**Background**
We are a toy company with our own factory, toolroom and assembly lines. Our range lacks a remote control toy robot that a child also uses between drives. This one carries small things on a tray, guards pocket money in a coin bank, and answers with light and sound. We plan 100,000 a year.

**Goals**
- It drives forward and back and turns on the spot, at 0.2 m/s or more, with 150 g on a removable tray.
- The bank takes coins up to 30 mm across and 3 mm thick, and holds at least 15 coins of 25 mm. It opens only with a key, and coins can't get among wires or circuits.
- Head and arms are posed by hand and stay put: the head turns at least 25° each way, each shoulder swings at least 80°, and elbows and wrists move too.
- Eyes and mouth light up. The robot plays tunes, records speech, and reacts to claps and a touch on the head.
- One charge gives 1.1 hours of play at an average draw of 1.3 W.

**Constraints**
- Robot with tray, in any pose of the head: at most 290 mm high, 190 mm wide and 210 mm deep. Robot, handset and key together: at most 800 g.
- Handset: at most 140 by 75 by 30 mm, with two AAA cells behind a door that needs a tool and can't lose its screw.
- The rechargeable supply comes off the robot for charging from our USB lead for 3.7 V packs. The lead's keyed plug has two flat blades 6 mm apart. The supply must fit the lead and the robot one way round only.
- A foot withstands a sideways push and pull of 70 N.
- It is used on dry floors at home.
- Our lines build left and right sides in parallel, so pieces common to both are welcome.

---

**What the brief loads onto the robot**

1. **Moving mass.** I take the full 800 g, 150 g on the tray and 190 g of coins: 1.14 kg. Starting over 0.5 s to 0.24 m/s needs 1.14 × 0.47 = 0.54 N. With 5% of the weight for rolling, that makes 1.1 N at the floor.
2. **Knocks.** The 70 N acts 12 mm above the floor, and the leg meets the body at 89 mm. The hip therefore sees 70 × 77 mm = 5.4 N m, the hardest load on any joint.
3. **Energy.** 1.3 W for 1.1 h is 1.43 Wh. A 3.7 V, 0.4 Ah pouch cell holds 1.48 Wh.

**Where the coins go**

4. **The bank sits in the head.** A bank in the torso, fed from the top of the head, would send its coins through the neck, whose bore is under 27 mm; a 30 mm coin doesn't fit. In the head, a slot of 32 by 3.5 mm leads straight into a drawer 40.8 by 48 by 43.4 mm inside. One moulding forms the chute and a sleeve round the drawer, so coins never reach wires or boards. They touch only the bronze leaf of the small switch that senses them.
5. **The drawer is deep because coins fall on edge.** Its floor lies 44 mm below the chute's mouth, so a 25 mm coin clears a heap of 19 mm. At 60% packing and 2.2 mm a coin, that is 40.8 × 48 × 19 × 0.6 / 1,080 = 20.7, so about 20 coins.
6. **The price is a high centre of mass**, estimated at 131 mm up and 16 mm behind the middle with a full bank. The driven wheels therefore stand at the rear, 32.9 mm behind the middle. The front lifts at 9.81 × 16.9 / 131 = 1.3 m/s², against a ramp of 0.47.

**Two wheels a side under false tracks**

7. **Tracks are only shown.** Real belts would add pulleys, tension and friction. Each pod hides two 30 mm tyred wheels on one axle and a wide acetal roller in front. The roller skids sideways in turns. Even with the whole 11.2 N on the rollers and friction of 0.25, that takes 11.2 × 0.25 × 0.066 = 0.18 N m. The two sides give 2 N × 0.113 m = 0.23 N m.
8. **Motor and reducer.** A 130-size motor lies crosswise in each pod. Gears of 9:34, 10:40 and 10:40 give 60.4:1. From 0.7 mN m, four meshes at 0.92 leave 0.03 N m, or 2 N a side: 4 N against the 1.1 N needed. A 1 A limit caps the wheel at 0.08 N m. At 150 rpm the motor turns at 9,070 rpm, 70% of its free speed.
9. **An idler fills the distance.** The motor stands on the leg's middle line, so one pair of pod shells serves both sides. Without the 16-tooth idler, the gears span 35.8 mm instead of 43.9, and the axle comes 21 mm behind the middle. The front would then lift at 0.4 m/s², below the starting ramp.
10. **Gear materials.** Acetal gears of module 0.5, three a side on 2 mm steel pins, run in a greased ABS case. The last mesh carries 0.08 / 0.010 = 8 N. The axle is steel with 3 mm journals in moulded bores. Half the weight, 5.6 N on 3 × 5.9 mm, is 0.3 MPa at 0.024 m/s; wear is to be tested.

**A hip meant to survive a kick**

11. **A hollow plug, not screws alone.** Two screws 5.5 mm above the edge of the hip pad would each pull 70 × 69 / 5.5 / 2 = 440 N, too much to ask of a 2.6 mm thread in ABS. A plug of 10.6 by 13 mm, 13 mm long, takes the bending in a ribbed socket. With its 1.6 mm wall and rounded corners, its section modulus is about 183 mm³, so it sees 29 MPa; ABS yields near 40. That leaves out the notch at its root, which has no radius in the model yet: a factor of 40 / 29 = 1.4 already reaches yield. The motor's wires pass through it.

**Joints that a child poses**

12. **No motors in arms or neck.** Two more motors used like the drives would raise the average from 0.35 to 0.55 A and cut play to 0.73 h.
13. **Shoulder.** An acetal detent with two spring arms clicks into 24 notches. I estimate 0.05 N m; a 25 g arm at half its 84 mm reach needs 0.01. A lug in a curved slot ends the 90° of travel.
14. **Elbow, wrist and neck** hold by greased O-rings squeezed to 0.8 of their cord. A lug stops the neck at 30° each way, which also protects its wires.

**Tray, face, supply and handset**

15. **Tray.** A tongue 25 mm wide plugs into the chest. With 1.5 N at 35 mm, even its 1.6 mm top plate alone would see 53 / 10.7 = 5 MPa.
16. **Face.** Polystyrene diffusers lie in a black baffle behind a dark, see-through window. A lamp is to stand at the centre of each eye and of the smile's arc.
17. **Supply.** The cell lies in a module that latches onto the back. Two bronze blades and an off-centre key fit it one way only. The peak of 2.7 A stays under the 3 A of switch and socket.
18. **Handset.** Sixteen face keys on one silicone pad and two edge keys work the board. The AAA cells lie side by side below it, behind a door with a captive M2 screw in a brass insert.

**How 100,000 a year shapes the pieces**

- Shells, links and covers: injection moulded ABS, mostly with 1.6 mm walls and about 1° of draft. Most split along a seam, so that they pull straight and trap their neighbours.
- Gears, rollers, detents and latch: moulded acetal. Tyres: moulded TPE. Window and diffusers: moulded polystyrene. Keypad: pressed silicone.
- Blades and cell contacts: stamped phosphor bronze. Axles: cold headed from wire, with an upset collar and knurled seats.
- Bought: motors, cells, speaker, microphone, switches, pins, O-rings, screws, insert and springs. Boards are machine placed.

**Wires**

- Two wires run through each hip and six through the neck. The left torso shell holds all the torso's electrics, so only the right motor's lead runs to the right shell.
- Battery, motors, speaker and microphone have different plugs.

**Building it**

1. Close the gearboxes, fit motors and wheels, and build both legs.
2. Screw the claws together; close each forearm round claw and link, then the shoulder round the link.
3. Fit baffle, board, diffusers and window to the front of the head. Add ears, neck and chute, then close it with the back and its drawer.
4. Screw a leg and an arm to each torso shell. Lay the left one seam up, and fit electrics, flap and head.
5. Plug in the leads, close the torso with four screws, and latch on the battery.

For service, the battery unlatches, and screws open the torso, head, pods and handset; the head's take a T8 driver with a hollow tip. The forearms are cemented and are replaced whole.

**Check against the brief**

- Speed: 0.24 m/s by calculation, and turning on the spot takes 0.18 of the 0.23 N m; both to be tested with the tray loaded.
- Tray load of 150 g: met, 5 MPa against a yield near 40.
- Bank: slot met, 32 by 3.5 mm for a coin of 30 by 3 mm, and coins can't reach wires or boards. Opening only with a key: missed, because the keyway is a plain slot that a screwdriver turns too. Before release, a small bought wafer lock that only its own key turns must replace the barrel; the lock's room behind the drawer's panel and its cost are to be worked out. The model still has the plain-slot barrel. The four head screws have a T8 recess with a pin, because with a cross recess a common screwdriver would let the back off with the drawer in it. About 20 coins of 25 mm, to be tested. Of 30 mm coins it takes only about 7 before the heap blocks the chute.
- Head 30° each way and shoulders 90°: met. A raised arm clears the head only while it looks ahead, and elbow and wrist turn fully only with the arm raised; these limits are still to be put to the buyer. Holding torques are to be tested.
- Light, tunes, recorded speech, clap and touch: speaker, microphone and touch foil are drawn, but the head's lamps, the boards' circuits and the software aren't in the model yet; sensitivity to be tested.
- Play: 0.4 / 0.35 = 1.14 h at 1.3 W, only 4% over the 1.1 h and on the cell's full nominal capacity; not shown even when new, with little left for ageing. A larger cell and its room in the module are to be worked out before release.
- Size: met, 256 high, 169 wide and under 190 deep with tray and turned head.
- Mass: the budget is 626 g, but the pieces add up to an estimated 705 g. Both are under 800 g; to be weighed.
- Handset: met, about 126 by 65 by 26 mm; the door needs a screwdriver and keeps its screw.
- Charging off the robot: met, the module unlatches. One way round: met on the robot by the off-centre key. The lead's 6 mm pitch fits too, but its key and blades must be measured against the socket's keyway of 3.6 by 2 mm.
- 70 N at a foot: 29 MPa at the hip plug without its notch, so not shown. The root needs a radius, and the socket's mouth room for it; then to be tested.
- Floors at home: met on hard floors, with 2.6 mm of clearance; mats must be thinner than that, and climbing their edges is to be tested; missed on deep carpet, because the pods' skirts stand 3 mm above the floor. Can the buyer accept that? More clearance takes larger wheels, and with them new gearing and pods, because the gear cases hang only 15 - 12.4 = 2.6 mm above the floor.
- Common pieces: met for pods, gearboxes, shoulders and forearms; torso shells and claws are handed.
- Left out: slip clutch, seals and encoders, so distances are only timed. Whether the gears survive a child pushing the robot along stays open; their tooth stress is to be worked out.

design.py (build123d, millimetres) builds the pieces and their assembly, and ends with product, the parts list, where each made piece names the folder of its shop programs. Its other words: bodies: what moves as one, the first standing still; joins: how the copies of a body hold; joints: a tree, each at 0 in the pose drawn; stops: copies that meet at the end of a range; couples: gears, screws, belts and cables; followers: pushed along until they touch; rolls: how it runs on the floor; cables: drawn only; order: each copy with the way it comes from, and how far; show: about six seconds of the product at work; along: threaded on before the wire is fixed; beside: lies by the product; bends: pressed aside as the other moves; carries: the load of its use; yearly: how many are made in a year; spec: the ratings, loads, sizes and flows of such a product; drives: what moves each axis; tools: tool points with their payload. Part 1 of 4:

FILE: design.py
"""Remote control toy robot with a tray and a coin bank. It faces -y; its left side is +x.
Each moulding is drawn with its own z along the pull of its mould; a half shell has z = 0 on its seam."""

from collections import namedtuple
from functools import cache
from math import acos, asin, atan2, cos, degrees, hypot, pi, radians, sin, sqrt, tan

from build123d import *


BOTH = (1, -1)

# Mouldings
WALL, RIB = 1.6, 1.2
DRAFT, PIN_DRAFT, SHUT_OFF_DRAFT = 1, 0.6, 3
PLAY, BORE_LAND, LEAD_IN = 0.2, 1.2, 0.4
GATE_ROOM = 0.5  # beside an edge that carries the stub of a gate

# Greased O-rings (bore, cord) that hold a pose by friction and seal nothing
NECK_RING, WRIST_RING, ELBOW_RING, LOCK_RING = (29, 1.5), (7, 1), (9, 1.5), (8, 1.5)
SQUEEZED = 0.8  # of the cord

# Self-tapping screws with their pilot holes, bosses and wells
Screw = namedtuple("Screw", "d length head pilot clear boss well floor")
SHELL_SCREW = Screw(2.6, 8, 4.9, 2.1, 2.9, 5.5, 5.3, 1.6)
SMALL_SCREW = Screw(2, 6, 3.8, 1.6, 2.3, 4.2, 4.3, 1.4)
SLEEVE, NEST = 1.3, 1  # wall of a well, and how far its boss nests in it

# Pod and leg: x along the pod, y up from the floor, z outward from the seam; 1 is the outer shell
POD_SEAM = 53
POD_R, POD_Y, POD_SPAN, POD_EDGE = 29, 32.3, 58.5, 7
POD_FACE = {1: 26.5, -1: -20}
LEG_R, LEG_Y, LEG_FOOT, LEG_SLOPE, LEG_EDGE = 17, 83, 50, 25, 4
LEG_FACE = {1: 23.5, -1: -16.5}
PANEL_INSET, PANEL_RISE = 4.8, 1
SKIRT_Y, SKIRT_TOP, SKIRT_HALF, SKIRT_FLARE = 3, 20, 48.5, 3.5
SKIRT_FACE = {1: 19.7, -1: -12.2}
CLEAT_ANGLES, CLEAT_R, CLEAT_RISE = (70, 36, 2, -32), 2.6, 1.5
CLEAT_END = {1: 14, -1: -7}
DISC_X, DISC_R, DISC_TOP_R, DISC_RISE = 27, 21.5, 17, 3.7
HUB_D, HUB_RISE = 12, 5
BAR_Y, BAR_W, BAR_RISE = 10.5, 7.5, 3
STUD_D, STUD_RISE, STUD_BASE_D, STUD_BASE_H = 3.6, 1.8, 5.6, 0.5
POD_STUDS = [(x, POD_Y + y) for x in (-9, 9) for y in (-18, 18)]
LEG_STUDS = [(-18, 64.5), (18, 64.5)]
POD_SCREWS = [(-50, POD_Y), (50, POD_Y), (-12, 74), (12, 74)]
POD_JOINT = 14  # where wells and bosses meet
HIP_AT, HIP_PLUG, HIP_CORNER, HIP_L, HIP_PLAY = (0, 89), (10.6, 13), 2.5, 13, 0.05  # a hollow plug takes the leg's bending and passes the motor's lead
HIP_SCREWS, HIP_PAD_R, HIP_PAD_FOOT, HIP_WALL = [(x, 86.5) for x in (-9.8, 9.8)], 12.8, 81, 2.8
MOTOR_Y, COVER_R, COVER_END, BUTTON_D, BUTTON_RISE = 44, 14, -35.5, 10, 1.6
COVER_FLANGE, COVER_EARS, COVER_RING = -16, [(-18.5, 0), (18.5, 0)], (6.5, 8.7)

# Gearbox: origin on the motor's face, x toward the axle, z outward
MOTOR_FACE = 49.5
MOTOR_D, MOTOR_FLATS, MOTOR_L, MOTOR_BOSS, MOTOR_SHAFT_L, MOTOR_TAB = 20.1, 15.1, 25, 6.1, 9, 6.6  # 130-size can
MODULE, SHIFT, MESH_PLAY = 0.5, 0.25, 0.03
PINION_FORM, WHEEL_FORM = (1, 0.04), (1.1, 0.08)  # addendum in modules, and how much the teeth are thinned
PINION_TEETH, IDLER_TEETH, FIRST_TEETH, STEP_TEETH, WHEEL_TEETH = 9, 16, 34, 10, 40
IDLER_X = MODULE * ((PINION_TEETH + IDLER_TEETH) / 2 + SHIFT) + MESH_PLAY
FIRST_X = IDLER_X + MODULE * ((IDLER_TEETH + FIRST_TEETH) / 2 - SHIFT) + MESH_PLAY
STAGE = MODULE * (STEP_TEETH + WHEEL_TEETH) / 2 + MESH_PLAY
SECOND_X, AXLE_X = FIRST_X + STAGE, FIRST_X + 2 * STAGE
CASE_R, CASE_H, CASE_WALL, CRADLE_H = 12.4, 14.2, 1.4, 7
LOW_ROW, HIGH_ROW = (3.6, 6.8), (7.5, 10.5)
GEAR_SPAN = LOW_ROW[0], HIGH_ROW[1]
PIN_D, PIN_L, PIN_PLAY, GRIP = 2, 12, 0.05, 0.03
AXLE_D, AXLE_PLAY, AXLE_COLLAR, OUTPUT_HUB = 3, 0.1, (4.6, 5.8), (6.4, 2.8)  # collar and hub: across, and their lower face
ROLLER_PIN, ROLLER_PLAY = 3, 0.15
CASE_SCREWS = [(9, -9.2), (9, 9.2)]
WHEEL_R, RIM_R, WHEEL_W, AXLE_L, TYRE_STRETCH = 15, 13, 6, 40, 0.4
AXLE_Y = sqrt(AXLE_X**2 - (MOTOR_Y - WHEEL_R) ** 2)
CASE_SLOPE = degrees(atan2(MOTOR_Y - WHEEL_R, AXLE_Y))
MOUNT_R, MOUNT_D, MOUNT_NEST = 18, 8, 1.8  # the gearbox's ears, which nest on the pod's bosses; one of them stands straight above the motor
TRACK_Z = MOTOR_FACE + CASE_H / 2 - POD_SEAM  # middle of the wheels, from the pod's seam
WHEEL_OFF = CASE_H / 2 + 2 * PLAY + WHEEL_W / 2
ROLLER_W = 2 * WHEEL_OFF + WHEEL_W

# Torso: x to the rear, y up from the floor, z to the robot's left; 1 is the left shell
TORSO_HALF, TORSO_EDGE, TORSO_WALL, RELIEF = 35.5, 4.5, 2, 0.5
TORSO_FRONT, TORSO_BACK, TORSO_TOP, TORSO_BOTTOM = -25.5, 65, 154, 77
CHEST_KNEE, CHEST_FOOT, HEEL_AT = 110, -14.5, (49, 74)
RELIEF_LINE = [(-30, 138), (12, 138), (27, 134, 12), (42, 123, 18), (47, 70), (25.5, 70), (25.5, 100), (-30, 100)]
TORSO_SCREWS = [(-11.5, 146), (48, 146), (43, 87), (-13, 103)]
TORSO_JOINT = 18
SHOULDER_AT, COLLAR_R, COLLAR_FACE = (6.5, 129), 20, 41.5
PEG_D, PEG_END = 16, 37.4
NOTCHES, NOTCH_RING_R, NOTCH_CIRCLE, NOTCH_R = 24, 12.7, 12, 1.3
STOP_R, STOP_W, STOP_SPAN = 16.3, 2.4, 8
ARM_DOWN, ARM_UP, ARM_DROOP = 38, 52, 15  # from level
TRAY_AT, TRAY_TILT = (TORSO_FRONT, 116), 3
TRAY_SIZE, TRAY_H, TRAY_CORNER, TRAY_RECESS = 70, 7, 9, 64
TONGUE_W, TONGUE_L, TONGUE_H = 25, 25, 6
TONGUE_GROOVE = 21.5
GUIDE = (13.4, 19.5)  # the ribs that carry the tongue
FLAP_AT, FLAP_L, FLAP_T, FLAP_HALF, FLAP_PIVOT = (3.6, 7.6), 8.8, 1.4, 13.2, 7  # from the tray's root
SPEAKER_AT, GRILLE, GRILLE_HOLE = (34, 107.5), ((4.6, 6), (9.2, 12)), 2.2
SPEAKER_D, SPEAKER_SEAT, SPEAKER_RIM = 28, 32.7, 1.1
CLAMP_R, CLAMP_TURN, CLAMP_SEAT = 19.5, 52, 28.5
MIC_AT, MIC_D, MIC_H = (35.5, 85.5), 6, 2.7
Slider = namedtuple("Slider", "length width height lever lever_size travel pitch pin legs")
POWER_SWITCH, POWER_SWITCH_X, POWER_SWITCH_Z = Slider(12.7, 6.9, 8, 4, (4, 3), 4, 4.7, 1.2, ()), 22, 3.6  # wholly in the left shell
HIP_WEB, HIP_RIB_TOP, HIP_GUSSET_TOP = 5.6, 108, 93  # the ribs beside the hip's socket
BOARD_T = 1.2
MAIN_BOARD_AT, MAIN_BOARD, MAIN_BOARD_SEAT = (33, 117.5), (54, 47), 21.2
MAIN_HOLES = [(22.5, -19.5), (-22.5, -19.5), (-22.5, 19.5), (0, 19.5)]

# Battery module: x across, y up, z forward from the torso's back
PACK_Z, PACK_W, PACK_H, PACK_T, PACK_CROWN = 114, 71, 80, 11, 170
GRIP_HALF, GRIP_END, LATCH_HALF, LATCH_END, LATCH_X, HOOK_Z, HOOK = 18.6, 6, 9, 14, 33.4, 11.3, 1
GRIP_RIBS = (-5, -2, 1, 4)
PACK_RIBS, PACK_RIB = (6, 15.5, 25), (40, 3, 1)  # heights; length, width and rise
PACK_SCREWS = [(x, y) for x in (-26.5, 26.5) for y in (-17, 17)]
PACK_JOINT, BASE_T = -3.3, 1.5
REGISTER_X, REGISTER_H = 29, 2.5  # two ribs that locate the module in the torso
SOCKET_Y, SOCKET, SOCKET_NICK = 24, (9, 13, 5), 2  # its cut corner lets it into its seat one way only
BLADE_PITCH, BLADE_T, BLADE_W, BLADE_TIP, BLADE_TAIL = 6, 0.5, 2, 5.5, 7
HOLDER_HALF, HOLDER_REACH, HOLDER_KEY = 6.4, {1: 9, -1: 4}, (1.4, 3)  # its key stands to one side of the blades, as the charging plug's does
CELL = (25, 37, 6)

# Arm: x along it from the shoulder's axis, y across, z outward from its seam
ARM_X = 55
SHOULDER_R, SHOULDER_END, SHOULDER_BACK = 18.5, 22, COLLAR_FACE + PLAY - ARM_X
KNOB_R, KNOB_CIRCLE, KNOBS, KNOB_BASE, KNOB_BASE_H = 2.2, 13, 6, (6, 7), 0.4
STRAP_R, STRAP_SPAN = 20.2, 52  # its round ends lie on the shoulder beyond that span
LINK_HALF, LINK_H = 7.5, 16
SHOULDER_SCREWS = [(-11.5, 0), (12.5, 0)]
DETENT_KEYS, DETENT_KEY_D, DETENT_PRELOAD = [(0, -4.6), (0, 4.6)], 2.2, 0.3
DETENT_ROOT, DETENT_R, DETENT_T, DETENT_TOP = 22, 11.4, 1.6, 1.3  # its spring arms
NOSE_FLANKS, NOSE_HALF, NOSE_R = (15, 45), 1.8, 0.8  # the flank toward the arm's free end is flat, so that it doesn't lock when it leads
WASHER_BORE, WASHER_D, WASHER_T = 3.2, 20, 1.2  # backs the detent
ELBOW_X, ELBOW_BEND, TRUNNION_D, SPIGOT_L, RING_GAP = 35, 90, 11.05, 5, 1.9
FOREARM, FOREARM_H, FOREARM_HALF, FOREARM_EDGE = (26, 50), 25, 12, 3
FOREARM_PEGS, FOREARM_PEG_D, FOREARM_PEG_L = [(47, -9.5), (47, 9.5)], 2, 3
WRIST_R, WRIST_END, WRIST_PEG, WRIST_FLANGE = 17.5, 59, 8.4, 11.5
WRIST_RING_X = FOREARM[1] - WALL / 2
FINGER_HALF = 6
UPPER_FINGER = [(53, 14.5), (57, 19), (71, 19), (77, 13), (72, 7.5), (53, 7.5)]
LOWER_FINGER = [(53, -14.5), (53, -7.5), (77.5, -7.5), (84, -13), (78.5, -19), (57, -19)]
KNUCKLES = [(65, 19), (70, -19)]
CLAW_SCREWS, CLAW_JOINT = [(64.5, 13.2), (68, -13.2)], 2.4

# Neck and head: x across, y up from the head's centre, z forward from its seam
NECK_Y, NECK_R, JOURNAL_R, FLANGE_R, NECK_BORE = 25, 17, 15.5, 18, 26.8
NECK_KEY_W, NECK_LUG_W, NECK_LUG_R, NECK_SWING = 4, 8, 21, 30
HEAD_TURN = 16
HEAD_Z, HEAD_W, HEAD_H, HEAD_CORNER, HEAD_DRAFT = 201, 86, 83, 18, 1.5
HEAD_FRONT, HEAD_BACK, HEAD_EDGE, BACK_DRAFT, FACE_R = 41, -48, 15, 3, 140
FACE_INSET, WINDOW_T, BULKHEAD = 2.8, 1.5, 29
HEAD_SCREWS, HEAD_JOINT = [(x, y) for x in (-31, 31) for y in (-30, 30)], 12
EYES, EYE_R, EYE_BAND = [(-19, 9.5), (19, 9.5)], 12.5, 3.7
SMILE_Y, SMILE_R, SMILE_BAND, SMILE_SPAN = -15.5, 8.5, 2.6, 78
DIFFUSER_SEAT, TAB_X, TAB_W, TAB_BARB = 34.6, 38.8, 8, 0.5
FACE_BOARD, FACE_SCREWS, LAMP_WINDOW = (69, 51), [(-31, -10), (31, -10)], (54, 47)
COIN_SLOT = (32, 3.5)
CHUTE_SCREWS, CHUTE_Z, CHUTE_PEGS = [(-21.5, 31), (21.5, 31)], 2, [(-2.4, 36.5), (2.4, 36.5)]
DRAWER_HALF, DRAWER_FLOOR, DRAWER_TOP = 22, -23, 22  # as deep as its panel allows, so that a coin falls clear of the chute onto the heap
COIN_BOX, DRIVER_NOTCH = (-21, 27), (10, 10)  # the coins lie round the slot, ahead of the drive wheels; the notch passes the latch and its screwdriver, but no coin
DRAWER_PANEL, DRAWER_PANEL_T, DRAWER_RIBS = (52, 51), 2, (-16, -9, -2, 4)
LOCK_Y, LOCK_D, LOCK_H, LOCK_STEM, LOCK_SQUARE, LOCK_LUG, LATCH_R = 15, 15, 4, 8, 5.4, 5.8, 12.5
KEY_BLADE, KEY_GRIP, KEY_T, KEY_DISH = (8.5, 19), 25, 3.4, 9.5

# Ear: x along its fin, z outward from the head's side
EAR_Y, EAR_R, EAR_H, FIN_L, FIN_W, FIN_H, FIN_LEAN = 5, 26.5, 6, 48, 32, 4, 45
BEZEL_R, BEZEL_H, RING_R, RING_H, CAP_R, BRIDGE_W = 22, 7.8, 20, 9.2, 15, 2.4
FIN_WALL, BRIDGE_H, EAR_COLLAR, EAR_COLLAR_H, EAR_BOARD, EAR_SCREWS = 2.8, 2.6, 22, 3.9, 27, [(-8, 0), (8, 0)]
EAR_LUG, EAR_SEAT, EAR_WEDGE, COLLAR_WALL = (2.4, 10), (20, 30), 0.04, 1.8  # the lugs wedge the ear onto its seat as the head is closed

# Handset: x along it, y away from the holder, z up from its seam
HANDSET_AT, HANDSET_TURN = (-141, -80), -50
HANDSET_L, HANDSET_W, HANDSET_CORNER, HANDSET_EDGE, WAIST = 125, 65, 29, 4, 23.5
HANDSET_FACE = {1: 10, -1: -13}
SCOOP_Y, SCOOP_R, NUB_R = 47, 22, 1.6
SUNK_PANEL, SUNK = [(-16.5, 34), (-17.5, 19.5, 2), (2, 9.5, 14), (18, 23), (16.5, 34)], 0.4
GRIP_BAND, GRIP_RISE, TRIM_RIB = (-82, 8), 0.6, ((0.5, -4.2), (16.5, -2.2), 2.2)
PAD_X, TRIM_R, TRIM_T, KEY_TOP, LAMP_AT = 34, 19, 1.2, 13, (-5, -4.7)
ARROW_KEY, SMALL_KEY, PILL_KEY, CURVED_KEY_R, CURVED_KEY_SPAN = (8.8, 1.9), (6.4, 4.8), (13, 5.4), 22.3, 10
SMALL_KEY_R, SMALL_KEY_TURN, PILLS = 17.4, 38, [(-30, 22.5), (30, 22.5)]
CURVED_KEYS = [(-PAD_X, 252), (-PAD_X, 295), (PAD_X, 233), (PAD_X, 280)]
WEDGE_KEYS = [[(5, 3.6), (14, 3.2), (14.5, 7), (8.5, 11)], [(12.5, 14.5), (17.5, 11.5), (21, 15), (17.5, 20)]]
TRIM_BAND = [(-24, 16), (-6, 2, 30), (18, 1.5), (18, -8.5), (-8, -12.5, 60), (-22, -13)]
TRIM_SLOT = [(-24, 3), (-2.2, -1.8, 2), (-2.2, -7.8, 2), (-24, -7)]
TRIM_PEGS = [(-PAD_X - 15.5, 0), (8, -4.5), (PAD_X, 14)]
EDGE_KEY_TURN, EDGE_KEY_SPAN, EDGE_KEY_H = 56, 15, 5
HANDSET_SCREWS, HANDSET_BOARD_Z, HANDSET_BOARD_INSET = [(55, 0), (-10, 19), (0, -16.5)], 2, 3.8
TACT_H, KEY_GAP, MAT_T = 2.1, 0.15, 1
BAY, BAY_ROOF, AAA_Y, AAA_Z, AAA_L, AAA_D = (47.9, 21.8), -0.6, 5.4, -6, 44.3, 10.3  # two AAA cells, IEC LR03
DOOR, DOOR_T, DOOR_SCREW, DOOR_SEAT = (52.6, 24.4), 1.5, (-30, 0), -11.2
RETAINER_D, RETAINER_T, INSERT_D, INSERT_L = 4.5, 0.4, 3, 4  # the door's M2 screw is captive and runs in a brass insert
HANDSET_SWITCH, HANDSET_SWITCH_AT = Slider(8.6, 4.4, 4.5, 4, (2, 1.5), 2, 2, 0.6, (-4.1, 4.1)), (-51, 0)
SLIDER_KNOB, SLIDER_RECESS, POCKET_WALL = (4, 3.6), 4, 1.4
CONTACT_X, CONTACT_T, CONTACT_W, CONTACT_TAIL = 23.7, 0.3, 6, 1.2
SPRING_WIRE, SPRING_BASE, SPRING_TIP, SPRING_FREE = 0.4, 6, 3.5, 7
KEY_AT = (-20, 115)

# Plugs on the boards; battery, motors, speaker and microphone each have a JST series of their own, so that none fits another's place
MAIN_PLUGS = {"left motor": (14.5, -19.3), "right motor": (6.5, -19.3), "battery": (-6.2, -19), "speaker": (-14.8, -19.3), "microphone": (-22, 11.5), "head": (14, 19.3)}
PLUG_PITCH = {"left motor": 2, "right motor": 2, "head": 2, "battery": 2.5, "speaker": 1.5, "microphone": 1.25}
FACE_PLUGS = {"neck": (-29, -20), "left ear": (28, -1.5), "right ear": (-28, -1.5), "coin": (-27.5, 19), "foil": (27.5, 19)}
EAR_PLUG, PLUG_H, SMALL_PLUG_H = (-6.5, 7.5), 6, 4.3


# Features that the mouldings share


def polar(r, angle, about=(0, 0)):
    return about[0] + r * cos(radians(angle)), about[1] + r * sin(radians(angle))


def sign(value):
    return 1 if value > 0 else -1


def outline(corners):
    """A polygon; a third number rounds that corner."""
    area = sum(a[0] * b[1] - a[1] * b[0] for a, b in zip(corners, [*corners[1:], corners[0]]))
    with BuildSketch() as sketch:
        Polygon(*[c[:2] for c in corners[:: sign(area)]], align=None)
        for x, y, r in [c for c in corners if len(c) == 3]:
            fillet(sketch.vertices().sort_by_distance((x, y, 0))[0], r)
    return sketch.sketch


def rectangle(width, height, at=(0, 0), corner=0, turn=0):
    with BuildSketch() as sketch:
        with Locations(at):
            RectangleRounded(width, height, corner, turn) if corner else Rectangle(width, height, turn)
    return sketch.sketch


def between(x0, y0, x1, y1, corner=0):
    return rectangle(abs(x1 - x0), abs(y1 - y0), ((x0 + x1) / 2, (y0 + y1) / 2), corner)


def circle(r, at=(0, 0)):
    with BuildSketch() as sketch:
        with Locations(at):
            Circle(r)
    return sketch.sketch


def slot(a, b, width):
    with BuildSketch() as sketch:
        with Locations(((a[0] + b[0]) / 2, (a[1] + b[1]) / 2)):
            SlotCenterToCenter(hypot(b[0] - a[0], b[1] - a[1]), width, degrees(atan2(b[1] - a[1], b[0] - a[0])))
    return sketch.sketch


def bow(r, start, end, width, about=(0, 0), round_ends=True):
    """A band along an arc."""
    outer, inner, middle = r + width / 2, r - width / 2, (start + end) / 2
    with BuildSketch() as sketch:
        with BuildLine():
            for radius in (outer, inner):
                ThreePointArc(*[polar(radius, a, about) for a in (start, middle, end)])
            for angle, way in ((start, -90), (end, 90)):
                ends = polar(outer, angle, about), polar(inner, angle, about)
                ThreePointArc(ends[0], polar(width / 2, angle + way, polar(r, angle, about)), ends[1]) if round_ends else Line(*ends)
        make_face()
    return sketch.sketch


def sector(r, start, end):
    with BuildSketch() as sketch:
        with BuildLine():
            ThreePointArc(*[polar(r, a) for a in (start, (start + end) / 2, end)])
            Polyline(polar(r, end), (0, 0), polar(r, start))
        make_face()
    return sketch.sketch


def merged(*shapes, less=()):
    with BuildSketch() as sketch:
        add(list(shapes))
        if less:
            add(list(less), mode=Mode.SUBTRACT)
    return sketch.sketch


def inset(shape, by):
    with BuildSketch() as sketch:
        add(shape)
        if by:
            offset(amount=-by)
    return sketch.sketch


def prism(shape, z0, z1, plane=Plane.XY):
    with BuildPart() as body:
        extrude(plane.offset(z0) * shape, amount=abs(z1 - z0), dir=plane.z_dir * sign(z1 - z0))
    return body.part


def drafted(shape, z0, z1, edge=0, angle=DRAFT):
    """The shape at z0, narrowing toward z1, where its edge is rounded."""
    way = Vector(0, 0, sign(z1 - z0))
    with BuildPart() as body:
        extrude(Plane.XY.offset(z0) * shape, amount=abs(z1 - z0), dir=way)
        draft(body.faces().sort_by(Axis.Z)[1:-1], Plane((0, 0, z0), z_dir=way), angle)
        if edge:
            fillet(body.faces().sort_by(Axis((0, 0, 0), way))[-1].edges(), edge)
    return body.part


def cup(shape, face, edge, wall=0, angle=DRAFT):
    """A half shell's outer body from the seam to its face; with a wall, the room inside it."""
    return drafted(inset(shape, wall), 0, face - sign(face) * wall, edge and max(edge - wall, 0.4), angle)


def turned(profile, at=(0, 0)):
    """A body turned about z from corners (r, z)."""
    with BuildPart() as body:
        revolve(Plane.XZ * outline(profile), Axis.Z)
    return body.part.moved(Location(at))


def rod(at, z0, z1, d):
    return Solid.make_cylinder(d / 2, abs(z1 - z0), Plane((*at, min(z0, z1))))


def post(at, root, tip, d):
    """A drafted pin, d across at its tip."""
    high = abs(tip - root)
    return Solid.make_cone(d / 2 + high * tan(radians(PIN_DRAFT)), d / 2, high, Plane((*at, root), z_dir=(0, 0, sign(tip - root))))


def upright(at, y0, y1, d):
    """A cylinder along y that lies in the seam."""
    return Solid.make_cylinder(d / 2, y1 - y0, Plane((at, y0, 0), z_dir=(0, 1, 0)))


def rib(x0, y0, x1, y1, root, tip, angle=PIN_DRAFT):
    """A drafted rib with these corners at its tip."""
    grown = abs(tip - root) * tan(radians(angle))
    return drafted(between(min(x0, x1) - grown, min(y0, y1) - grown, max(x0, x1) + grown, max(y0, y1) + grown), root, tip, angle=angle)


def within(bound, features):
    """The features, trimmed to a body."""
    with BuildPart() as trimmed:
        add(features)
        add(bound, mode=Mode.INTERSECT)
    return trimmed.part


def past_seam(body, side, reach=60):
    """A half shell's body with all the space beyond its seam."""
    with BuildPart() as bound:
        add([body, prism(rectangle(400, 400), 0, -side * reach)])
    return bound.part


def sleeve(at, face, joint, screw):
    """The tube round a screw's well; its end takes in the tip of the boss."""
    return post(at, face, joint + sign(joint - face) * NEST, screw.well + 2 * SLEEVE)


def well(at, face, joint, screw, nest=True):
    """What is cored out for a screw that goes in from face."""
    way = sign(joint - face)
    holes = [post(at, face - way * 2, joint - way * screw.floor, screw.well), rod(at, joint - way * 2, joint + way * 0.5, screw.clear)]
    return holes + [rod(at, joint, joint + way * 2 * NEST, screw.boss + PLAY), lead_in(at, joint + way * NEST, -way, screw.boss + PLAY)] * nest


def boss(at, root, tip, screw):
    return post(at, root, tip, screw.boss)


def pilot(at, mouth, bottom, screw):
    return post(at, mouth, bottom, screw.pilot - 2 * abs(bottom - mouth) * tan(radians(PIN_DRAFT)))


def lead_in(at, mouth, way, d, depth=LEAD_IN):
    """The chamfer of a hole that runs from mouth along way."""
    return Solid.make_cone(d / 2 + depth, d / 2, depth, Plane((*at, mouth), z_dir=(0, 0, way)))


def ring_groove(ring, journal_r, at):
    """Corners (r, along the axis) of an O-ring's groove in a journal; its sides lean for the mould."""
    root, half = ring[0] / 2, 0.62 * ring[1]
    return [(journal_r, at - half - 0.06), (root, at - half), (root, at + half), (journal_r, at + half + 0.06)]


def ring_bore(ring):
    return ring[0] + 2 * SQUEEZED * ring[1]


def waisted_bore(at, half, d):
    """A long bore from two pins: it is true in the middle and opens toward both ends."""
    return [rod(at, -half, half, d)] + [post(at, way * half, way * BORE_LAND, d) for way in BOTH if half > 3]


# Legs


def leg_outline():
    apex = LEG_Y + LEG_R / sin(radians(LEG_SLOPE))
    half = (apex - LEG_FOOT) * tan(radians(LEG_SLOPE))
    return outline([(-half, LEG_FOOT), (half, LEG_FOOT), (0, apex, LEG_R)])


def false_wheel(at, face, side, wall=0):
    base, top = face - side * wall, face + side * (DISC_RISE - wall)
    return turned([(0, base), (DISC_R - wall / 3, base), (DISC_R - wall / 3, base + side * 0.8), (DISC_TOP_R - wall / 3, top, 4 - wall), (0, top)], at)


@cache
def pod_body(side, wall=0):
    skirt = outline([(-SKIRT_HALF, SKIRT_Y), (SKIRT_HALF, SKIRT_Y), (SKIRT_HALF + SKIRT_FLARE, SKIRT_TOP), (-SKIRT_HALF - SKIRT_FLARE, SKIRT_TOP)])
    with BuildPart() as body:
        add(cup(slot((-POD_SPAN / 2, POD_Y), (POD_SPAN / 2, POD_Y), 2 * POD_R), POD_FACE[side], POD_EDGE, wall))
        add(cup(leg_outline(), LEG_FACE[side], LEG_EDGE, wall))
        add(cup(skirt, SKIRT_FACE[side], 0, wall))
        if side > 0:
            add(drafted(inset(leg_outline(), PANEL_INSET + wall), LEG_FACE[1] - wall - 0.5, LEG_FACE[1] + PANEL_RISE - wall, 0 if wall else 0.7))
        else:
            add([false_wheel((x, POD_Y), POD_FACE[-1], -1, wall) for x in (-DISC_X, DISC_X)])
    return body.part


def cleats(side):
    places = [polar(POD_R + CLEAT_RISE - CLEAT_R, a, (POD_SPAN / 2, POD_Y)) for a in CLEAT_ANGLES]
    cleat = drafted(circle(CLEAT_R), 0, CLEAT_END[side], CLEAT_R - 0.6)
    return [cleat.moved(Location((end * x, y))) for x, y in places for end in BOTH]


def wheel_windows(side):
    """The openings in the pod's floor for wheels and roller."""
    return [drafted(rectangle(2 * CASE_R + 2, 8, (x, SKIRT_Y)), 0, TRACK_Z + side * (ROLLER_W / 2 + 0.7), angle=SHUT_OFF_DRAFT) for x in (-AXLE_Y, AXLE_Y)]


AXLES = [(-AXLE_Y, WHEEL_R), (AXLE_Y, WHEEL_R)]
CASE_EARS = [polar(MOUNT_R, way * (90 + CASE_SLOPE)) for way in BOTH]
GEARBOX_BOSSES = [polar(MOUNT_R, a, (0, MOTOR_Y)) for a in (90, 270 - 2 * CASE_SLOPE, 2 * CASE_SLOPE - 90)]  # the shell serves both legs


def hip_outline(more=0):
    return rectangle(HIP_PLUG[0] + 2 * more, HIP_PLUG[1] + 2 * more, HIP_AT, HIP_CORNER + more)


def axle_seats(side):
    """They carry the roller's pin. The drive axle runs in the gear case; its thinner ends meet them only under a knock."""
    tip, bottom = TRACK_Z + side * (ROLLER_W / 2 + 0.3), TRACK_Z + side * (AXLE_L / 2 + 0.3)
    bore = ROLLER_PIN + 2 * PIN_PLAY
    holes = [hole for at in AXLES for hole in (rod(at, tip, bottom, bore), lead_in(at, tip, side, bore))] + [rod(at, bottom, POD_FACE[-1] + 0.6, 1.8) for at in AXLES if side < 0]
    return [post(at, POD_FACE[side] + side * DISC_RISE, tip, ROLLER_PIN + 2.6) for at in AXLES], holes


def make_pod_outer_shell():
    face, lid = POD_FACE[1], TRACK_Z + CASE_H / 2
    seats, bores = axle_seats(1)
    stud = turned([(0, -0.5), (STUD_BASE_D / 2, -0.5), (STUD_BASE_D / 2 - 0.2, STUD_BASE_H), (STUD_D / 2, STUD_BASE_H), (STUD_D / 2 - 0.1, STUD_RISE, 0.9), (0, STUD_RISE)])
    with BuildPart() as shell:
        add([pod_body(1), *cleats(1)])
        add([stud.moved(Location((*at, face))) for at in POD_STUDS] + [stud.moved(Location((*at, LEG_FACE[1] + PANEL_RISE))) for at in LEG_STUDS])
        add([drafted(circle(HUB_D / 2, (x, POD_Y)), face, face + HUB_RISE, 0.6, PIN_DRAFT) for x in (-DISC_X, DISC_X)])
        add(pod_body(1, WALL), mode=Mode.SUBTRACT)
        add([post((x, POD_Y), face - WALL - 1, face + HUB_RISE - WALL, HUB_D - 2 * WALL) for x in (-DISC_X, DISC_X)], mode=Mode.SUBTRACT)
        add(within(pod_body(1, WALL / 2), [*seats, *[boss(at, face, POD_JOINT, SHELL_SCREW) for at in POD_SCREWS], *[boss(at, face, lid, SHELL_SCREW) for at in GEARBOX_BOSSES]]))
        add([pilot(at, POD_JOINT, LEG_FACE[1] - 1.2, SHELL_SCREW) for at in POD_SCREWS] + [pilot(at, lid, LEG_FACE[1] - 1.2, SHELL_SCREW) for at in GEARBOX_BOSSES], mode=Mode.SUBTRACT)
        add(bores + wheel_windows(1), mode=Mode.SUBTRACT)
    return shell.part


def motor_opening():
    return post((0, MOTOR_Y), POD_FACE[-1] + 8, POD_FACE[-1] - HUB_RISE, 2 * COVER_R + PLAY)


def hip_passage(more=0):
    return drafted(hip_outline(more - WALL), LEG_FACE[-1] + WALL, TORSO_HALF - POD_SEAM - HIP_L, angle=PIN_DRAFT)


def make_pod_inner_shell():
    face, leg, hip = POD_FACE[-1], LEG_FACE[-1], TORSO_HALF - POD_SEAM
    web, (tie_x, tie_y) = HIP_PLUG[0] / 2 - WALL + 0.3, POD_SCREWS[-1]
    frame_ribs = [rib(way * web, tie_y - 2, way * (web + 1), LEG_Y + LEG_R, leg, -PLAY) for way in BOTH]  # from the hip to the leg's screws
    frame_ribs += [rib(way * (web + 0.5), tie_y - 0.5, way * tie_x, tie_y + 0.5, leg, -1) for way in BOTH]
    seats, bores = axle_seats(-1)
    ears = [(x, MOTOR_Y + y) for x, y in COVER_EARS]
    with BuildPart() as shell:
        add([pod_body(-1), *cleats(-1)])
        add([drafted(circle(HUB_D / 2, (x, POD_Y)), face - DISC_RISE + 0.5, face - HUB_RISE, 0.6) for x in (-DISC_X, DISC_X)])
        add(drafted(rectangle(DISC_X, BAR_W - 2, (0, POD_Y - BAR_Y)), face + 0.5, face - 1.4, 1.2))
        add(drafted(merged(circle(HIP_PAD_R, (0, LEG_Y)), less=[between(-LEG_R, 0, LEG_R, HIP_PAD_FOOT)]), leg + 0.5, hip))
        add(drafted(hip_outline(), hip, hip - HIP_L, LEAD_IN, PIN_DRAFT))
        add(pod_body(-1, WALL), mode=Mode.SUBTRACT)
        inside = [sleeve(at, face - DISC_RISE, POD_JOINT, SHELL_SCREW) for at in POD_SCREWS] + [boss(at, leg, leg + 6.5, SHELL_SCREW) for at in HIP_SCREWS]
        add(within(past_seam(pod_body(-1, WALL / 2), -1), inside + seats + frame_ribs + [boss(at, face - DISC_RISE, COVER_FLANGE, SMALL_SCREW) for at in ears]))
        add([hole for at in POD_SCREWS for hole in well(at, face - DISC_RISE, POD_JOINT, SHELL_SCREW)], mode=Mode.SUBTRACT)
        add([pilot(at, hip - 1, leg + 7, SHELL_SCREW) for at in HIP_SCREWS] + [pilot(at, COVER_FLANGE, COVER_FLANGE - 5.3, SMALL_SCREW) for at in ears], mode=Mode.SUBTRACT)
        add([hip_passage(), motor_opening()], mode=Mode.SUBTRACT)
        add(bores + wheel_windows(-1), mode=Mode.SUBTRACT)
    return shell.part


@cache
def wheel_cover_body(wall=0):
    with BuildPart() as body:
        add([false_wheel((x, 0), wall, 1, 0) if not wall else turned([(0, 0), (DISC_R - 2.4, 0), (DISC_TOP_R - 0.5, DISC_RISE - wall), (0, DISC_RISE - wall)], (x, 0)) for x in (-DISC_X, DISC_X)])
        add([cup(rectangle(DISC_X, BAR_W, (0, y)), BAR_RISE, BAR_RISE - 0.4, wall) for y in (-BAR_Y, BAR_Y)])
    return body.part


def make_wheel_cover():
    with BuildPart() as cover:
        add(wheel_cover_body())
        add(wheel_cover_body(WALL - 0.2), mode=Mode.SUBTRACT)
        for x in (-DISC_X, DISC_X):
            add(drafted(circle(HUB_D / 2 + 1.6, (x, 0)), 0, HUB_RISE - 0.3, 0.7))
            add(post((x, 0), 0, HUB_RISE, HUB_D + 0.05), mode=Mode.SUBTRACT)  # cemented on the pod's hub
    return cover.part


def make_motor_cover():
    top, tail = COVER_FLANGE + WALL, MOTOR_FACE - POD_SEAM - MOTOR_L - 0.3
    with BuildPart() as cover:
        add(drafted(circle(COVER_R), top, COVER_END, 1.8))
        add(drafted(slot(*COVER_EARS, 6), top, COVER_FLANGE))
        add(drafted(circle(BUTTON_D / 2), COVER_END + 0.5, COVER_END - BUTTON_RISE, 0.8))
        add(drafted(circle(COVER_R - WALL), top, COVER_END + WALL, 0.6), mode=Mode.SUBTRACT)
        add(post((0, 0), COVER_END + 1, tail, COVER_RING[1]))  # a ring backs the motor's end cap and leaves 5 mm for its rear bearing and shaft
        add(post((0, 0), tail, COVER_END + WALL, COVER_RING[0]), mode=Mode.SUBTRACT)
        add([rod(at, top, COVER_FLANGE, SMALL_SCREW.clear) for at in COVER_EARS], mode=Mode.SUBTRACT)
    return cover.part


# Gearbox: 60:1, greased, so that the axle turns at 150 rpm in moulded bores

CASE_PINS = [(IDLER_X, 0), (FIRST_X, 0), (SECOND_X, 0)]
LID_Z = CASE_H - CASE_WALL
PINION_END = MOTOR_SHAFT_L + 1


def case_outline():
    return slot((0, 0), (AXLE_X, 0), 2 * CASE_R)


def motor_outline(more=0):
    with BuildSketch() as can:
        Circle(MOTOR_D / 2 + more)
        Rectangle(2 * MOTOR_D, MOTOR_FLATS + 2 * more, mode=Mode.INTERSECT)
    return can.sketch


def make_gear_case():
    with BuildPart() as case:
        add(drafted(case_outline(), LID_Z, 0, 0.8, PIN_DRAFT))
        add(drafted(inset(case_outline(), CASE_WALL - 0.1), LID_Z, CASE_WALL, angle=PIN_DRAFT), mode=Mode.SUBTRACT)
        add([post(at, 1, GEAR_SPAN[0] - PLAY, 4.4) for at in CASE_PINS] + [boss(at, 1, LID_Z, SMALL_SCREW) for at in CASE_SCREWS])
        add(post((AXLE_X, 0), 1, OUTPUT_HUB[1] - 2 * PLAY, AXLE_D + 2.6))
        add(drafted(motor_outline(CASE_WALL), 0, -CRADLE_H, angle=PIN_DRAFT))
        add(drafted(motor_outline(0.04), -CRADLE_H, 0, angle=PIN_DRAFT), mode=Mode.SUBTRACT)  # seat of the 130 motor
        add([rod(at, (CASE_H - PIN_L) / 2, LID_Z, PIN_D) for at in CASE_PINS] + [rod((0, 0), -1, 3, MOTOR_BOSS + PIN_PLAY), rod((AXLE_X, 0), -1, 4, AXLE_D + AXLE_PLAY)], mode=Mode.SUBTRACT)
        add([pilot(at, LID_Z, CASE_WALL + 2, SMALL_SCREW) for at in CASE_SCREWS], mode=Mode.SUBTRACT)
    return case.part


def make_gear_case_lid():
    lip = merged(inset(case_outline(), CASE_WALL + 0.05), less=[inset(case_outline(), CASE_WALL + 1.15), rectangle(8, 4 * CASE_R, (CASE_SCREWS[0][0], 0))])
    nest, seat, under = SHELL_SCREW.boss + 3 * PIN_PLAY, PIN_D + 2 * PIN_PLAY, GEAR_SPAN[1] + PLAY
    with BuildPart() as lid:
        add(prism(merged(case_outline(), *[slot((0, 0), at, MOUNT_D + 0.4) for at in CASE_EARS]), LID_Z, CASE_H))
        add(prism(lip, LID_Z, LID_Z - 1.2))
        add([post(at, LID_Z, under, 4.4) for at in CASE_PINS] + [post((AXLE_X, 0), LID_Z, under, AXLE_D + 2.6)] + [post(at, CASE_H, CASE_H + MOUNT_NEST, MOUNT_D) for at in CASE_EARS])
        add(post((0, 0), LID_Z, PINION_END + 0.6, 3))  # keeps the pinion in mesh, should it ever creep
        add([lead_in(at, under, 1, seat) for at in CASE_PINS] + [lead_in(at, CASE_H + MOUNT_NEST, -1, nest) for at in CASE_EARS], mode=Mode.SUBTRACT)
        add([rod(at, 0, (CASE_H + PIN_L) / 2 + 0.1, seat) for at in CASE_PINS] + [rod((AXLE_X, 0), 0, CASE_H, AXLE_D + AXLE_PLAY)], mode=Mode.SUBTRACT)
        add([post(at, CASE_H + MOUNT_NEST, CASE_H, nest) for at in CASE_EARS], mode=Mode.SUBTRACT)
        add([rod(at, LID_Z, CASE_H, SMALL_SCREW.clear) for at in CASE_SCREWS] + [rod(at, LID_Z, CASE_H, SHELL_SCREW.clear) for at in CASE_EARS], mode=Mode.SUBTRACT)
    return lid.part


@cache
def teeth(count, shift, phase=0):
    """Involute teeth of 20 degrees; phase is in pitches from +x."""
    pressure, pitch, (addendum, thinning) = radians(20), MODULE * count / 2, PINION_FORM if shift > 0 else WHEEL_FORM
    base, tip, root = pitch * cos(pressure), pitch + MODULE * (addendum + shift), pitch - MODULE * (1.25 - shift)
    half = (MODULE * (pi / 2 + 2 * shift * tan(pressure)) - thinning) / (2 * pitch) + tan(pressure) - pressure
    start = max(base, root)
    flank = [(r, degrees(half - tan(acos(base / r)) + acos(base / r))) for r in (start, (start + tip) / 2, tip)]
    with BuildSketch() as wheel:
        with BuildLine():
            for k in range(count):
                mid, step = (k + phase) * 360 / count, 360 / count
                for way in BOTH:
                    ThreePointArc(*[polar(r, mid + way * a) for r, a in flank])
                    if start > root:
                        Line(polar(root, mid + way * flank[0][1]), polar(start, mid + way * flank[0][1]))
                Line(polar(tip, mid - flank[2][1]), polar(tip, mid + flank[2][1]))
                Line(polar(root, mid + flank[0][1]), polar(root, mid + step - flank[0][1]))
        make_face()
    return wheel.sketch


def gear_wheel(count, row, recess, phase=0.5, hub=4.6):
    """A wheel, cored to a web from one face."""
    with BuildPart() as wheel:
        add(prism(teeth(count, -SHIFT, phase), *row))
        add(prism(merged(circle(MODULE * count / 2 - 2.2), less=[circle(hub / 2)]), row[recess], sum(row) / 2), mode=Mode.SUBTRACT)
    return wheel.part


def make_motor_pinion():
    """It is pressed on until the shaft's end meets the floor of its bore."""
    with BuildPart() as pinion:
        add([prism(teeth(PINION_TEETH, SHIFT), GEAR_SPAN[0], HIGH_ROW[0]), post((0, 0), HIGH_ROW[0], PINION_END, 3.4)])
        add(rod((0, 0), 0, MOTOR_SHAFT_L, PIN_D - GRIP), mode=Mode.SUBTRACT)
    return pinion.part


def make_idler_gear():
    with BuildPart() as gear:
        add([prism(teeth(IDLER_TEETH, 0, 0.5), *LOW_ROW), post((0, 0), LOW_ROW[0], GEAR_SPAN[1], 4)])
        add(rod((0, 0), 0, CASE_H, PIN_D + PIN_PLAY), mode=Mode.SUBTRACT)
    return gear.part


def make_first_gear():
    with BuildPart() as gear:
        add([gear_wheel(FIRST_TEETH, LOW_ROW, 0, 0), prism(teeth(STEP_TEETH, SHIFT), LOW_ROW[1], GEAR_SPAN[1])])
        add(rod((0, 0), 0, CASE_H, PIN_D + PIN_PLAY), mode=Mode.SUBTRACT)
    return gear.part


def make_second_gear():
    with BuildPart() as gear:
        add([gear_wheel(WHEEL_TEETH, HIGH_ROW, 1), prism(teeth(STEP_TEETH, SHIFT), GEAR_SPAN[0], HIGH_ROW[0])])
        add(rod((0, 0), 0, CASE_H, PIN_D + PIN_PLAY), mode=Mode.SUBTRACT)
    return gear.part


def make_output_gear():
    """It is pressed over its own knurl up to the axle's collar."""
    (hub, foot), (collar, seat) = OUTPUT_HUB, AXLE_COLLAR
    with BuildPart() as gear:
        add([gear_wheel(WHEEL_TEETH, LOW_ROW, 1, hub=collar), post((0, 0), LOW_ROW[0], foot, hub), rod((0, 0), LOW_ROW[0], seat, hub)])
        add([rod((0, 0), seat, CASE_H, hub), rod((0, 0), 0, CASE_H, AXLE_D - GRIP), lead_in((0, 0), seat, -1, AXLE_D - GRIP)], mode=Mode.SUBTRACT)
    return gear.part


def make_pin(d=PIN_D, length=PIN_L):
    """ISO 2338 dowel pin."""
    with BuildPart() as pin:
        Cylinder(d / 2, length, align=(Align.CENTER, Align.CENTER, Align.MIN))
        chamfer(pin.edges().filter_by(GeomType.CIRCLE), d / 10)
    return pin.part


def axle_profile():
    """A collar stops the output gear and a shoulder each wheel; their seats are knurled, and the wheels' knurls pass through every bore."""
    end, journal, collar, low = PIN_D / 2, AXLE_D / 2, AXLE_COLLAR[0] / 2, (CASE_H - AXLE_L) / 2
    half = [(0, low), (end - 0.2, low), (end, low + 0.2), (end, -2 * PLAY), (end + PLAY, -PLAY), (journal, -PLAY)]
    return half + [(journal, AXLE_COLLAR[1]), (collar, AXLE_COLLAR[1]), (collar, LOW_ROW[1]), (journal, LOW_ROW[1])] + [(r, CASE_H - z) for r, z in half[::-1]]


def make_drive_axle():
    return turned(axle_profile())


def two_sided(inner, outer, half):
    """A ring that is drafted both ways from z = 0."""
    lean = half * tan(radians(DRAFT))
    return turned([(inner + lean, -half), (outer - lean, -half), (outer, 0), (outer - lean, half), (inner + lean, half), (inner, 0)])


def spoked(r, half, bore, nose=0):
    """Rim, web and hub; the hub stands out by nose below."""
    with BuildPart() as wheel:
        add([two_sided(r - WALL, r, half), rod((0, 0), -WALL / 2, WALL / 2, 2 * r - WALL), post((0, 0), 0, half, bore + 3), post((0, 0), 0, -half - nose, bore + 3)])
        add([*waisted_bore((0, 0), half, bore), rod((0, 0), 0, -half - nose, bore), lead_in((0, 0), -half - nose, 1, bore, 0.25 if nose else LEAD_IN)], mode=Mode.SUBTRACT)
    return wheel.part


def make_drive_wheel():
    return spoked(RIM_R, WHEEL_W / 2, PIN_D - GRIP, PLAY)


def make_tyre():
    half = WHEEL_W / 2
    return turned([(RIM_R - TYRE_STRETCH, -half), (WHEEL_R, -half, 0.8), (WHEEL_R, half, 0.8), (RIM_R - TYRE_STRETCH, half)])


def make_support_roller():
    return spoked(WHEEL_R, ROLLER_W / 2, ROLLER_PIN + ROLLER_PLAY)


def make_motor_can():
    with BuildPart() as motor:
        add(prism(motor_outline(), 0, 5 - MOTOR_L))
        fillet(motor.faces().sort_by(Axis.Z)[-1].edges(), 0.9)
        add(prism(motor_outline(-0.5), 5 - MOTOR_L, -MOTOR_L))  # end cap
        add([rod((0, 0), 0, 1.6, MOTOR_BOSS), rod((0, 0), -MOTOR_L, -MOTOR_L - 1.5, MOTOR_BOSS)])
        add([prism(rectangle(0.4, 2, (x, 0)), -MOTOR_L, -MOTOR_L - 3) for x in (-MOTOR_TAB, MOTOR_TAB)])  # terminals
        add(rod((0, 0), -2.6, 2, PIN_D + 0.04), mode=Mode.SUBTRACT)
    return motor.part


def make_motor_shaft():
    with BuildPart() as shaft:
        add(rod((0, 0), -2.5, MOTOR_SHAFT_L, PIN_D))
        chamfer(shaft.edges().group_by(Axis.Z)[-1], 0.2)
    return shaft.part


def make_motor_capacitor():
    """A disc capacitor whose leads are soldered to the motor's terminals."""
    with BuildPart() as capacitor:
        add(rod((0, 7.2), -MOTOR_L - 2.6, -MOTOR_L - 0.8, 4.5))
        for way in BOTH:
            add(prism(slot((way * 1.5, 6.2), (way * MOTOR_TAB, 1.22), 0.5), -MOTOR_L - 2, -MOTOR_L - 1.5))
    return capacitor.part


# Torso

INNER_FACE = TORSO_HALF - TORSO_WALL
TRAY_ROOT = Location(TRAY_AT, -TRAY_TILT)  # x into the chest along the tongue's underside
CLAMP_SCREWS = [polar(CLAMP_R, CLAMP_TURN + a, SPEAKER_AT) for a in (0, 180)]
MAIN_BOSSES = [(MAIN_BOARD_AT[0] - x, MAIN_BOARD_AT[1] + y) for x, y in MAIN_HOLES]
HOLDER_AT = (TORSO_BACK, PACK_Z + SOCKET_Y)
BLADE_HEIGHTS = [way * BLADE_PITCH / 2 for way in BOTH]
SWITCH_SEAT = TORSO_BOTTOM + WALL + 0.1


@cache
def torso_body(side, wall=0):
    far, face = TORSO_BACK + 15, side * (TORSO_HALF - wall * (TORSO_WALL / WALL - 1))
    profile = outline([(TORSO_FRONT, TORSO_TOP, 8), (TORSO_FRONT, CHEST_KNEE, 60), (CHEST_FOOT, TORSO_BOTTOM, 6), (far, TORSO_BOTTOM), (far, TORSO_TOP)])
    with BuildPart() as body:
        add(cup(profile, face, TORSO_EDGE, wall))
        add(cup(between(*HEEL_AT, far, HEEL_AT[1] + 20), face, TORSO_EDGE - 1, wall))
        add(drafted(between(-60, 40, TORSO_BACK - wall, 190), 0, side * COLLAR_FACE, angle=PIN_DRAFT), mode=Mode.INTERSECT)
        if not wall:
            add(prism(outline(RELIEF_LINE), side * (TORSO_HALF - RELIEF), side * COLLAR_FACE), mode=Mode.SUBTRACT)
            add(drafted(rectangle(9, 2 * LATCH_HALF + 6, (TORSO_BACK - LATCH_END + 0.5, PACK_Z), 1), side * INNER_FACE, side * (TORSO_HALF + 0.8), 0.5))  # over the battery's hook
        add(drafted(circle(COLLAR_R - wall, SHOULDER_AT), side * (INNER_FACE - 0.5), side * (COLLAR_FACE - wall), 0 if wall else 1.2))
    return body.part


def holder_dovetail(side, play=0):
    """The part of the blade holder that lies in the torso's back wall; x = 0 is the wall's outer face."""
    half = [(4 * play, HOLDER_HALF + 0.8 + 3 * play), (-WALL - 0.5, HOLDER_HALF - 0.25 + play)]
    return drafted(outline(half + [(x, -y) for x, y in half[::-1]]), 0, side * (HOLDER_REACH[side] + play), angle=PIN_DRAFT)


def torso_notches(side):
    """What lies in the seam: the neck with its keys, the chest slot, the blade holder and the switch's lever."""
    lever = rectangle(POWER_SWITCH.travel + POWER_SWITCH.lever_size[0] + 1, 5, (POWER_SWITCH_X, TORSO_BOTTOM))
    return [
        upright(NECK_Y, TORSO_TOP - 4, TORSO_TOP + 2, 2 * JOURNAL_R + PLAY),
        prism(between(NECK_Y - NECK_R, TORSO_TOP - 4, NECK_Y + NECK_R, TORSO_TOP + 2), 0, side * (NECK_KEY_W / 2 + 0.1)),
        drafted(between(-3, -0.35, 2.3, TONGUE_H + 0.35), 0, side * (TONGUE_W / 2 + PLAY), angle=PIN_DRAFT).moved(TRAY_ROOT),
        holder_dovetail(side, 0.05 if side > 0 else PLAY).moved(Location(HOLDER_AT)),
    ] + [drafted(lever, 0, POWER_SWITCH_Z + POWER_SWITCH.lever_size[1] / 2 + 0.5)] * (side > 0)


def hip_socket(side, more=0):
    return drafted(hip_outline(HIP_PLAY + more), side * TORSO_HALF, side * (TORSO_HALF - HIP_L), angle=PIN_DRAFT)


def grip_window(side):
    """The cut-out for the battery module's grip and locating rib."""
    return rib(TORSO_BACK - GRIP_END - 0.3, PACK_Z - GRIP_HALF - 0.8, TORSO_BACK + 3, PACK_Z + GRIP_HALF + 0.8, side * COLLAR_FACE, side * REGISTER_X, SHUT_OFF_DRAFT)

def torso_half(side):
    """What the two shells have in common."""
    root, collar = side * (COLLAR_FACE - 0.5), side * (COLLAR_FACE - WALL)
    low, high = -0.3, TONGUE_H + 0.3
    guides = [rib(GUIDE[0], low - RIB, GUIDE[1], low, root, 0), rib(GUIDE[0], high, GUIDE[1], high + RIB, root, 0), rib(16, low - 0.5, 16 + RIB, high + 0.5, root, side * (TONGUE_W / 2 + PLAY))]
    guides.append(drafted(slot((-2, FLAP_AT[1]), FLAP_AT, 4.8), root, side * (FLAP_HALF + PLAY), angle=PIN_DRAFT))
    end, top = POWER_SWITCH.length / 2 + 0.15, SWITCH_SEAT + POWER_SWITCH.height + 0.15
    pocket = [rib(POWER_SWITCH_X - RIB / 2, TORSO_BOTTOM, POWER_SWITCH_X + RIB / 2, top - 2, root, POWER_SWITCH_Z + side * (POWER_SWITCH.width / 2 + 0.15))]
    for way in BOTH * (side > 0):
        pocket += [rib(POWER_SWITCH_X + way * end, TORSO_BOTTOM, POWER_SWITCH_X + way * (end + RIB), top + 0.5, root, 0), rib(POWER_SWITCH_X + way * (end - 0.9), top, POWER_SWITCH_X + way * (end + RIB + 0.1), top + RIB, root, 0)]
    hip = [drafted(between(-HIP_PAD_R, HIP_PAD_FOOT, HIP_PAD_R, LEG_Y + HIP_PAD_R - 0.7, 2), side * (INNER_FACE + 0.5), side * (TORSO_HALF - HIP_WALL)), hip_socket(side, 1.5)]
    for way in BOTH:
        hip.append(rib(way * HIP_WEB, TORSO_BOTTOM, way * (HIP_WEB + RIB), HIP_GUSSET_TOP, root, side * PLAY))
        hip.append(rib(way * (HIP_WEB + 0.05), HIP_GUSSET_TOP - 1, way * (HIP_WEB + RIB + 0.1), HIP_RIB_TOP, root, side * (TORSO_HALF - HIP_L + 0.5)))
    notched = merged(circle(NOTCH_RING_R), *[circle(NOTCH_R, polar(NOTCH_CIRCLE, 360 * k / NOTCHES)) for k in range(NOTCHES)])
    with BuildPart() as half:
        add(torso_body(side))
        add(torso_body(side, WALL), mode=Mode.SUBTRACT)
        add(within(torso_body(side, WALL / 2), [guide.moved(TRAY_ROOT) for guide in guides] + pocket + hip))
        add(rod(SHOULDER_AT, collar, collar - side * 3, 2 * NOTCH_RING_R + 3.6))
        add(prism(notched, collar, collar - side * 3).moved(Location(SHOULDER_AT)), mode=Mode.SUBTRACT)
        add(rod(SHOULDER_AT, collar, side * (PEG_END + PLAY), PEG_D + 3))
        add(post(SHOULDER_AT, side * INNER_FACE, side * (COLLAR_FACE + 1), PEG_D + PLAY), mode=Mode.SUBTRACT)
        add(prism(bow(STOP_R, 0.7 - ARM_UP - STOP_SPAN, ARM_DOWN + STOP_SPAN - 0.7, STOP_W + 0.4, SHOULDER_AT), side * INNER_FACE, side * (COLLAR_FACE + 1)), mode=Mode.SUBTRACT)
        pivot = [post(FLAP_AT, side * FLAP_HALF, side * (FLAP_HALF + 17), PIN_D - 0.1), lead_in(FLAP_AT, side * FLAP_HALF, side, PIN_D, 0.9)]
        add([hole.moved(TRAY_ROOT) for hole in pivot], mode=Mode.SUBTRACT)
        add([hip_socket(side)] + [rod(at, side * 32, root, SHELL_SCREW.clear) for at in HIP_SCREWS], mode=Mode.SUBTRACT)
        add(prism(between(TORSO_BACK - LATCH_END - 0.5, PACK_Z - LATCH_HALF - 0.5, TORSO_BACK - HOOK_Z + 0.3, PACK_Z + LATCH_HALF + 0.5), side * 32, side * (LATCH_X + HOOK + 0.3)), mode=Mode.SUBTRACT)
        add([grip_window(side), *torso_notches(side)], mode=Mode.SUBTRACT)
    return half.part


def make_torso_left_shell():
    """It carries all the electrics, so that only one motor's lead crosses to the right shell."""
    root = TORSO_HALF - 1
    grille = [SPEAKER_AT] + [polar(r, 360 * k / count, SPEAKER_AT) for r, count in GRILLE for k in range(count)]
    with BuildPart() as shell:
        add(torso_half(1))
        add(within(torso_body(1, WALL / 2), [boss(at, root, TORSO_JOINT, SHELL_SCREW) for at in TORSO_SCREWS] + [boss(at, root, MAIN_BOARD_SEAT, SMALL_SCREW) for at in MAIN_BOSSES]))
        add([pilot(at, TORSO_JOINT, INNER_FACE - 0.3, SHELL_SCREW) for at in TORSO_SCREWS] + [pilot(at, MAIN_BOARD_SEAT, INNER_FACE - 0.3, SMALL_SCREW) for at in MAIN_BOSSES], mode=Mode.SUBTRACT)
        add(rod(MIC_AT, root, INNER_FACE - MIC_H, MIC_D + 2 * RIB))
        add([rod(MIC_AT, INNER_FACE, 0, MIC_D + PLAY), rod(MIC_AT, INNER_FACE, TORSO_HALF, 1.5)], mode=Mode.SUBTRACT)
        add([rod(SPEAKER_AT, root, INNER_FACE - 3, SPEAKER_D + PLAY + 2 * RIB)] + [boss(at, root, CLAMP_SEAT, SMALL_SCREW) for at in CLAMP_SCREWS])
        add([rod(SPEAKER_AT, SPEAKER_SEAT, CLAMP_SEAT, SPEAKER_D + PLAY), rod(SPEAKER_AT, INNER_FACE, CLAMP_SEAT, SPEAKER_D - 3.6)], mode=Mode.SUBTRACT)
        add([rod(at, TORSO_HALF, SPEAKER_SEAT, GRILLE_HOLE) for at in grille] + [pilot(at, CLAMP_SEAT, INNER_FACE + 0.2, SMALL_SCREW) for at in CLAMP_SCREWS], mode=Mode.SUBTRACT)
    return shell.part


def make_torso_right_shell():
    face = -TORSO_HALF
    with BuildPart() as shell:
        add(torso_half(-1))
        add(within(past_seam(torso_body(-1, WALL / 2), -1), [sleeve(at, face, TORSO_JOINT, SHELL_SCREW) for at in TORSO_SCREWS]))
        add([hole for at in TORSO_SCREWS for hole in well(at, face, TORSO_JOINT, SHELL_SCREW)], mode=Mode.SUBTRACT)
    return shell.part


def make_speaker_clamp():
    """Presses on the speaker's rim."""
    ears = [(-CLAMP_R, 0), (CLAMP_R, 0)]
    with BuildPart() as clamp:
        add(prism(merged(circle(SPEAKER_D / 2 + 1), slot(*ears, 6)), 0, WALL))
        add(post((0, 0), 0, CLAMP_SEAT - SPEAKER_SEAT + SPEAKER_RIM, SPEAKER_D - 0.6))
        add([post((0, 0), -4, WALL, SPEAKER_D - 3.8)] + [rod(at, 0, WALL, SMALL_SCREW.clear) for at in ears], mode=Mode.SUBTRACT)
    return clamp.part


def make_chest_flap():
    """Its long, pointed pivots keep it upright in one shell while the other is put on."""
    tip = FLAP_HALF + FLAP_PIVOT
    with BuildPart() as flap:
        add(upright(0, -tip, tip, PIN_D))
        chamfer(flap.edges().filter_by(GeomType.CIRCLE), 0.5)
        add(prism(between(0, -FLAP_HALF, FLAP_L, FLAP_HALF), -FLAP_T / 2, FLAP_T / 2))
    return flap.part


def tray_plan(wall=0):
    return inset(rectangle(TRAY_SIZE, TRAY_SIZE, (0, -TRAY_SIZE / 2 - 0.4), TRAY_CORNER), wall)
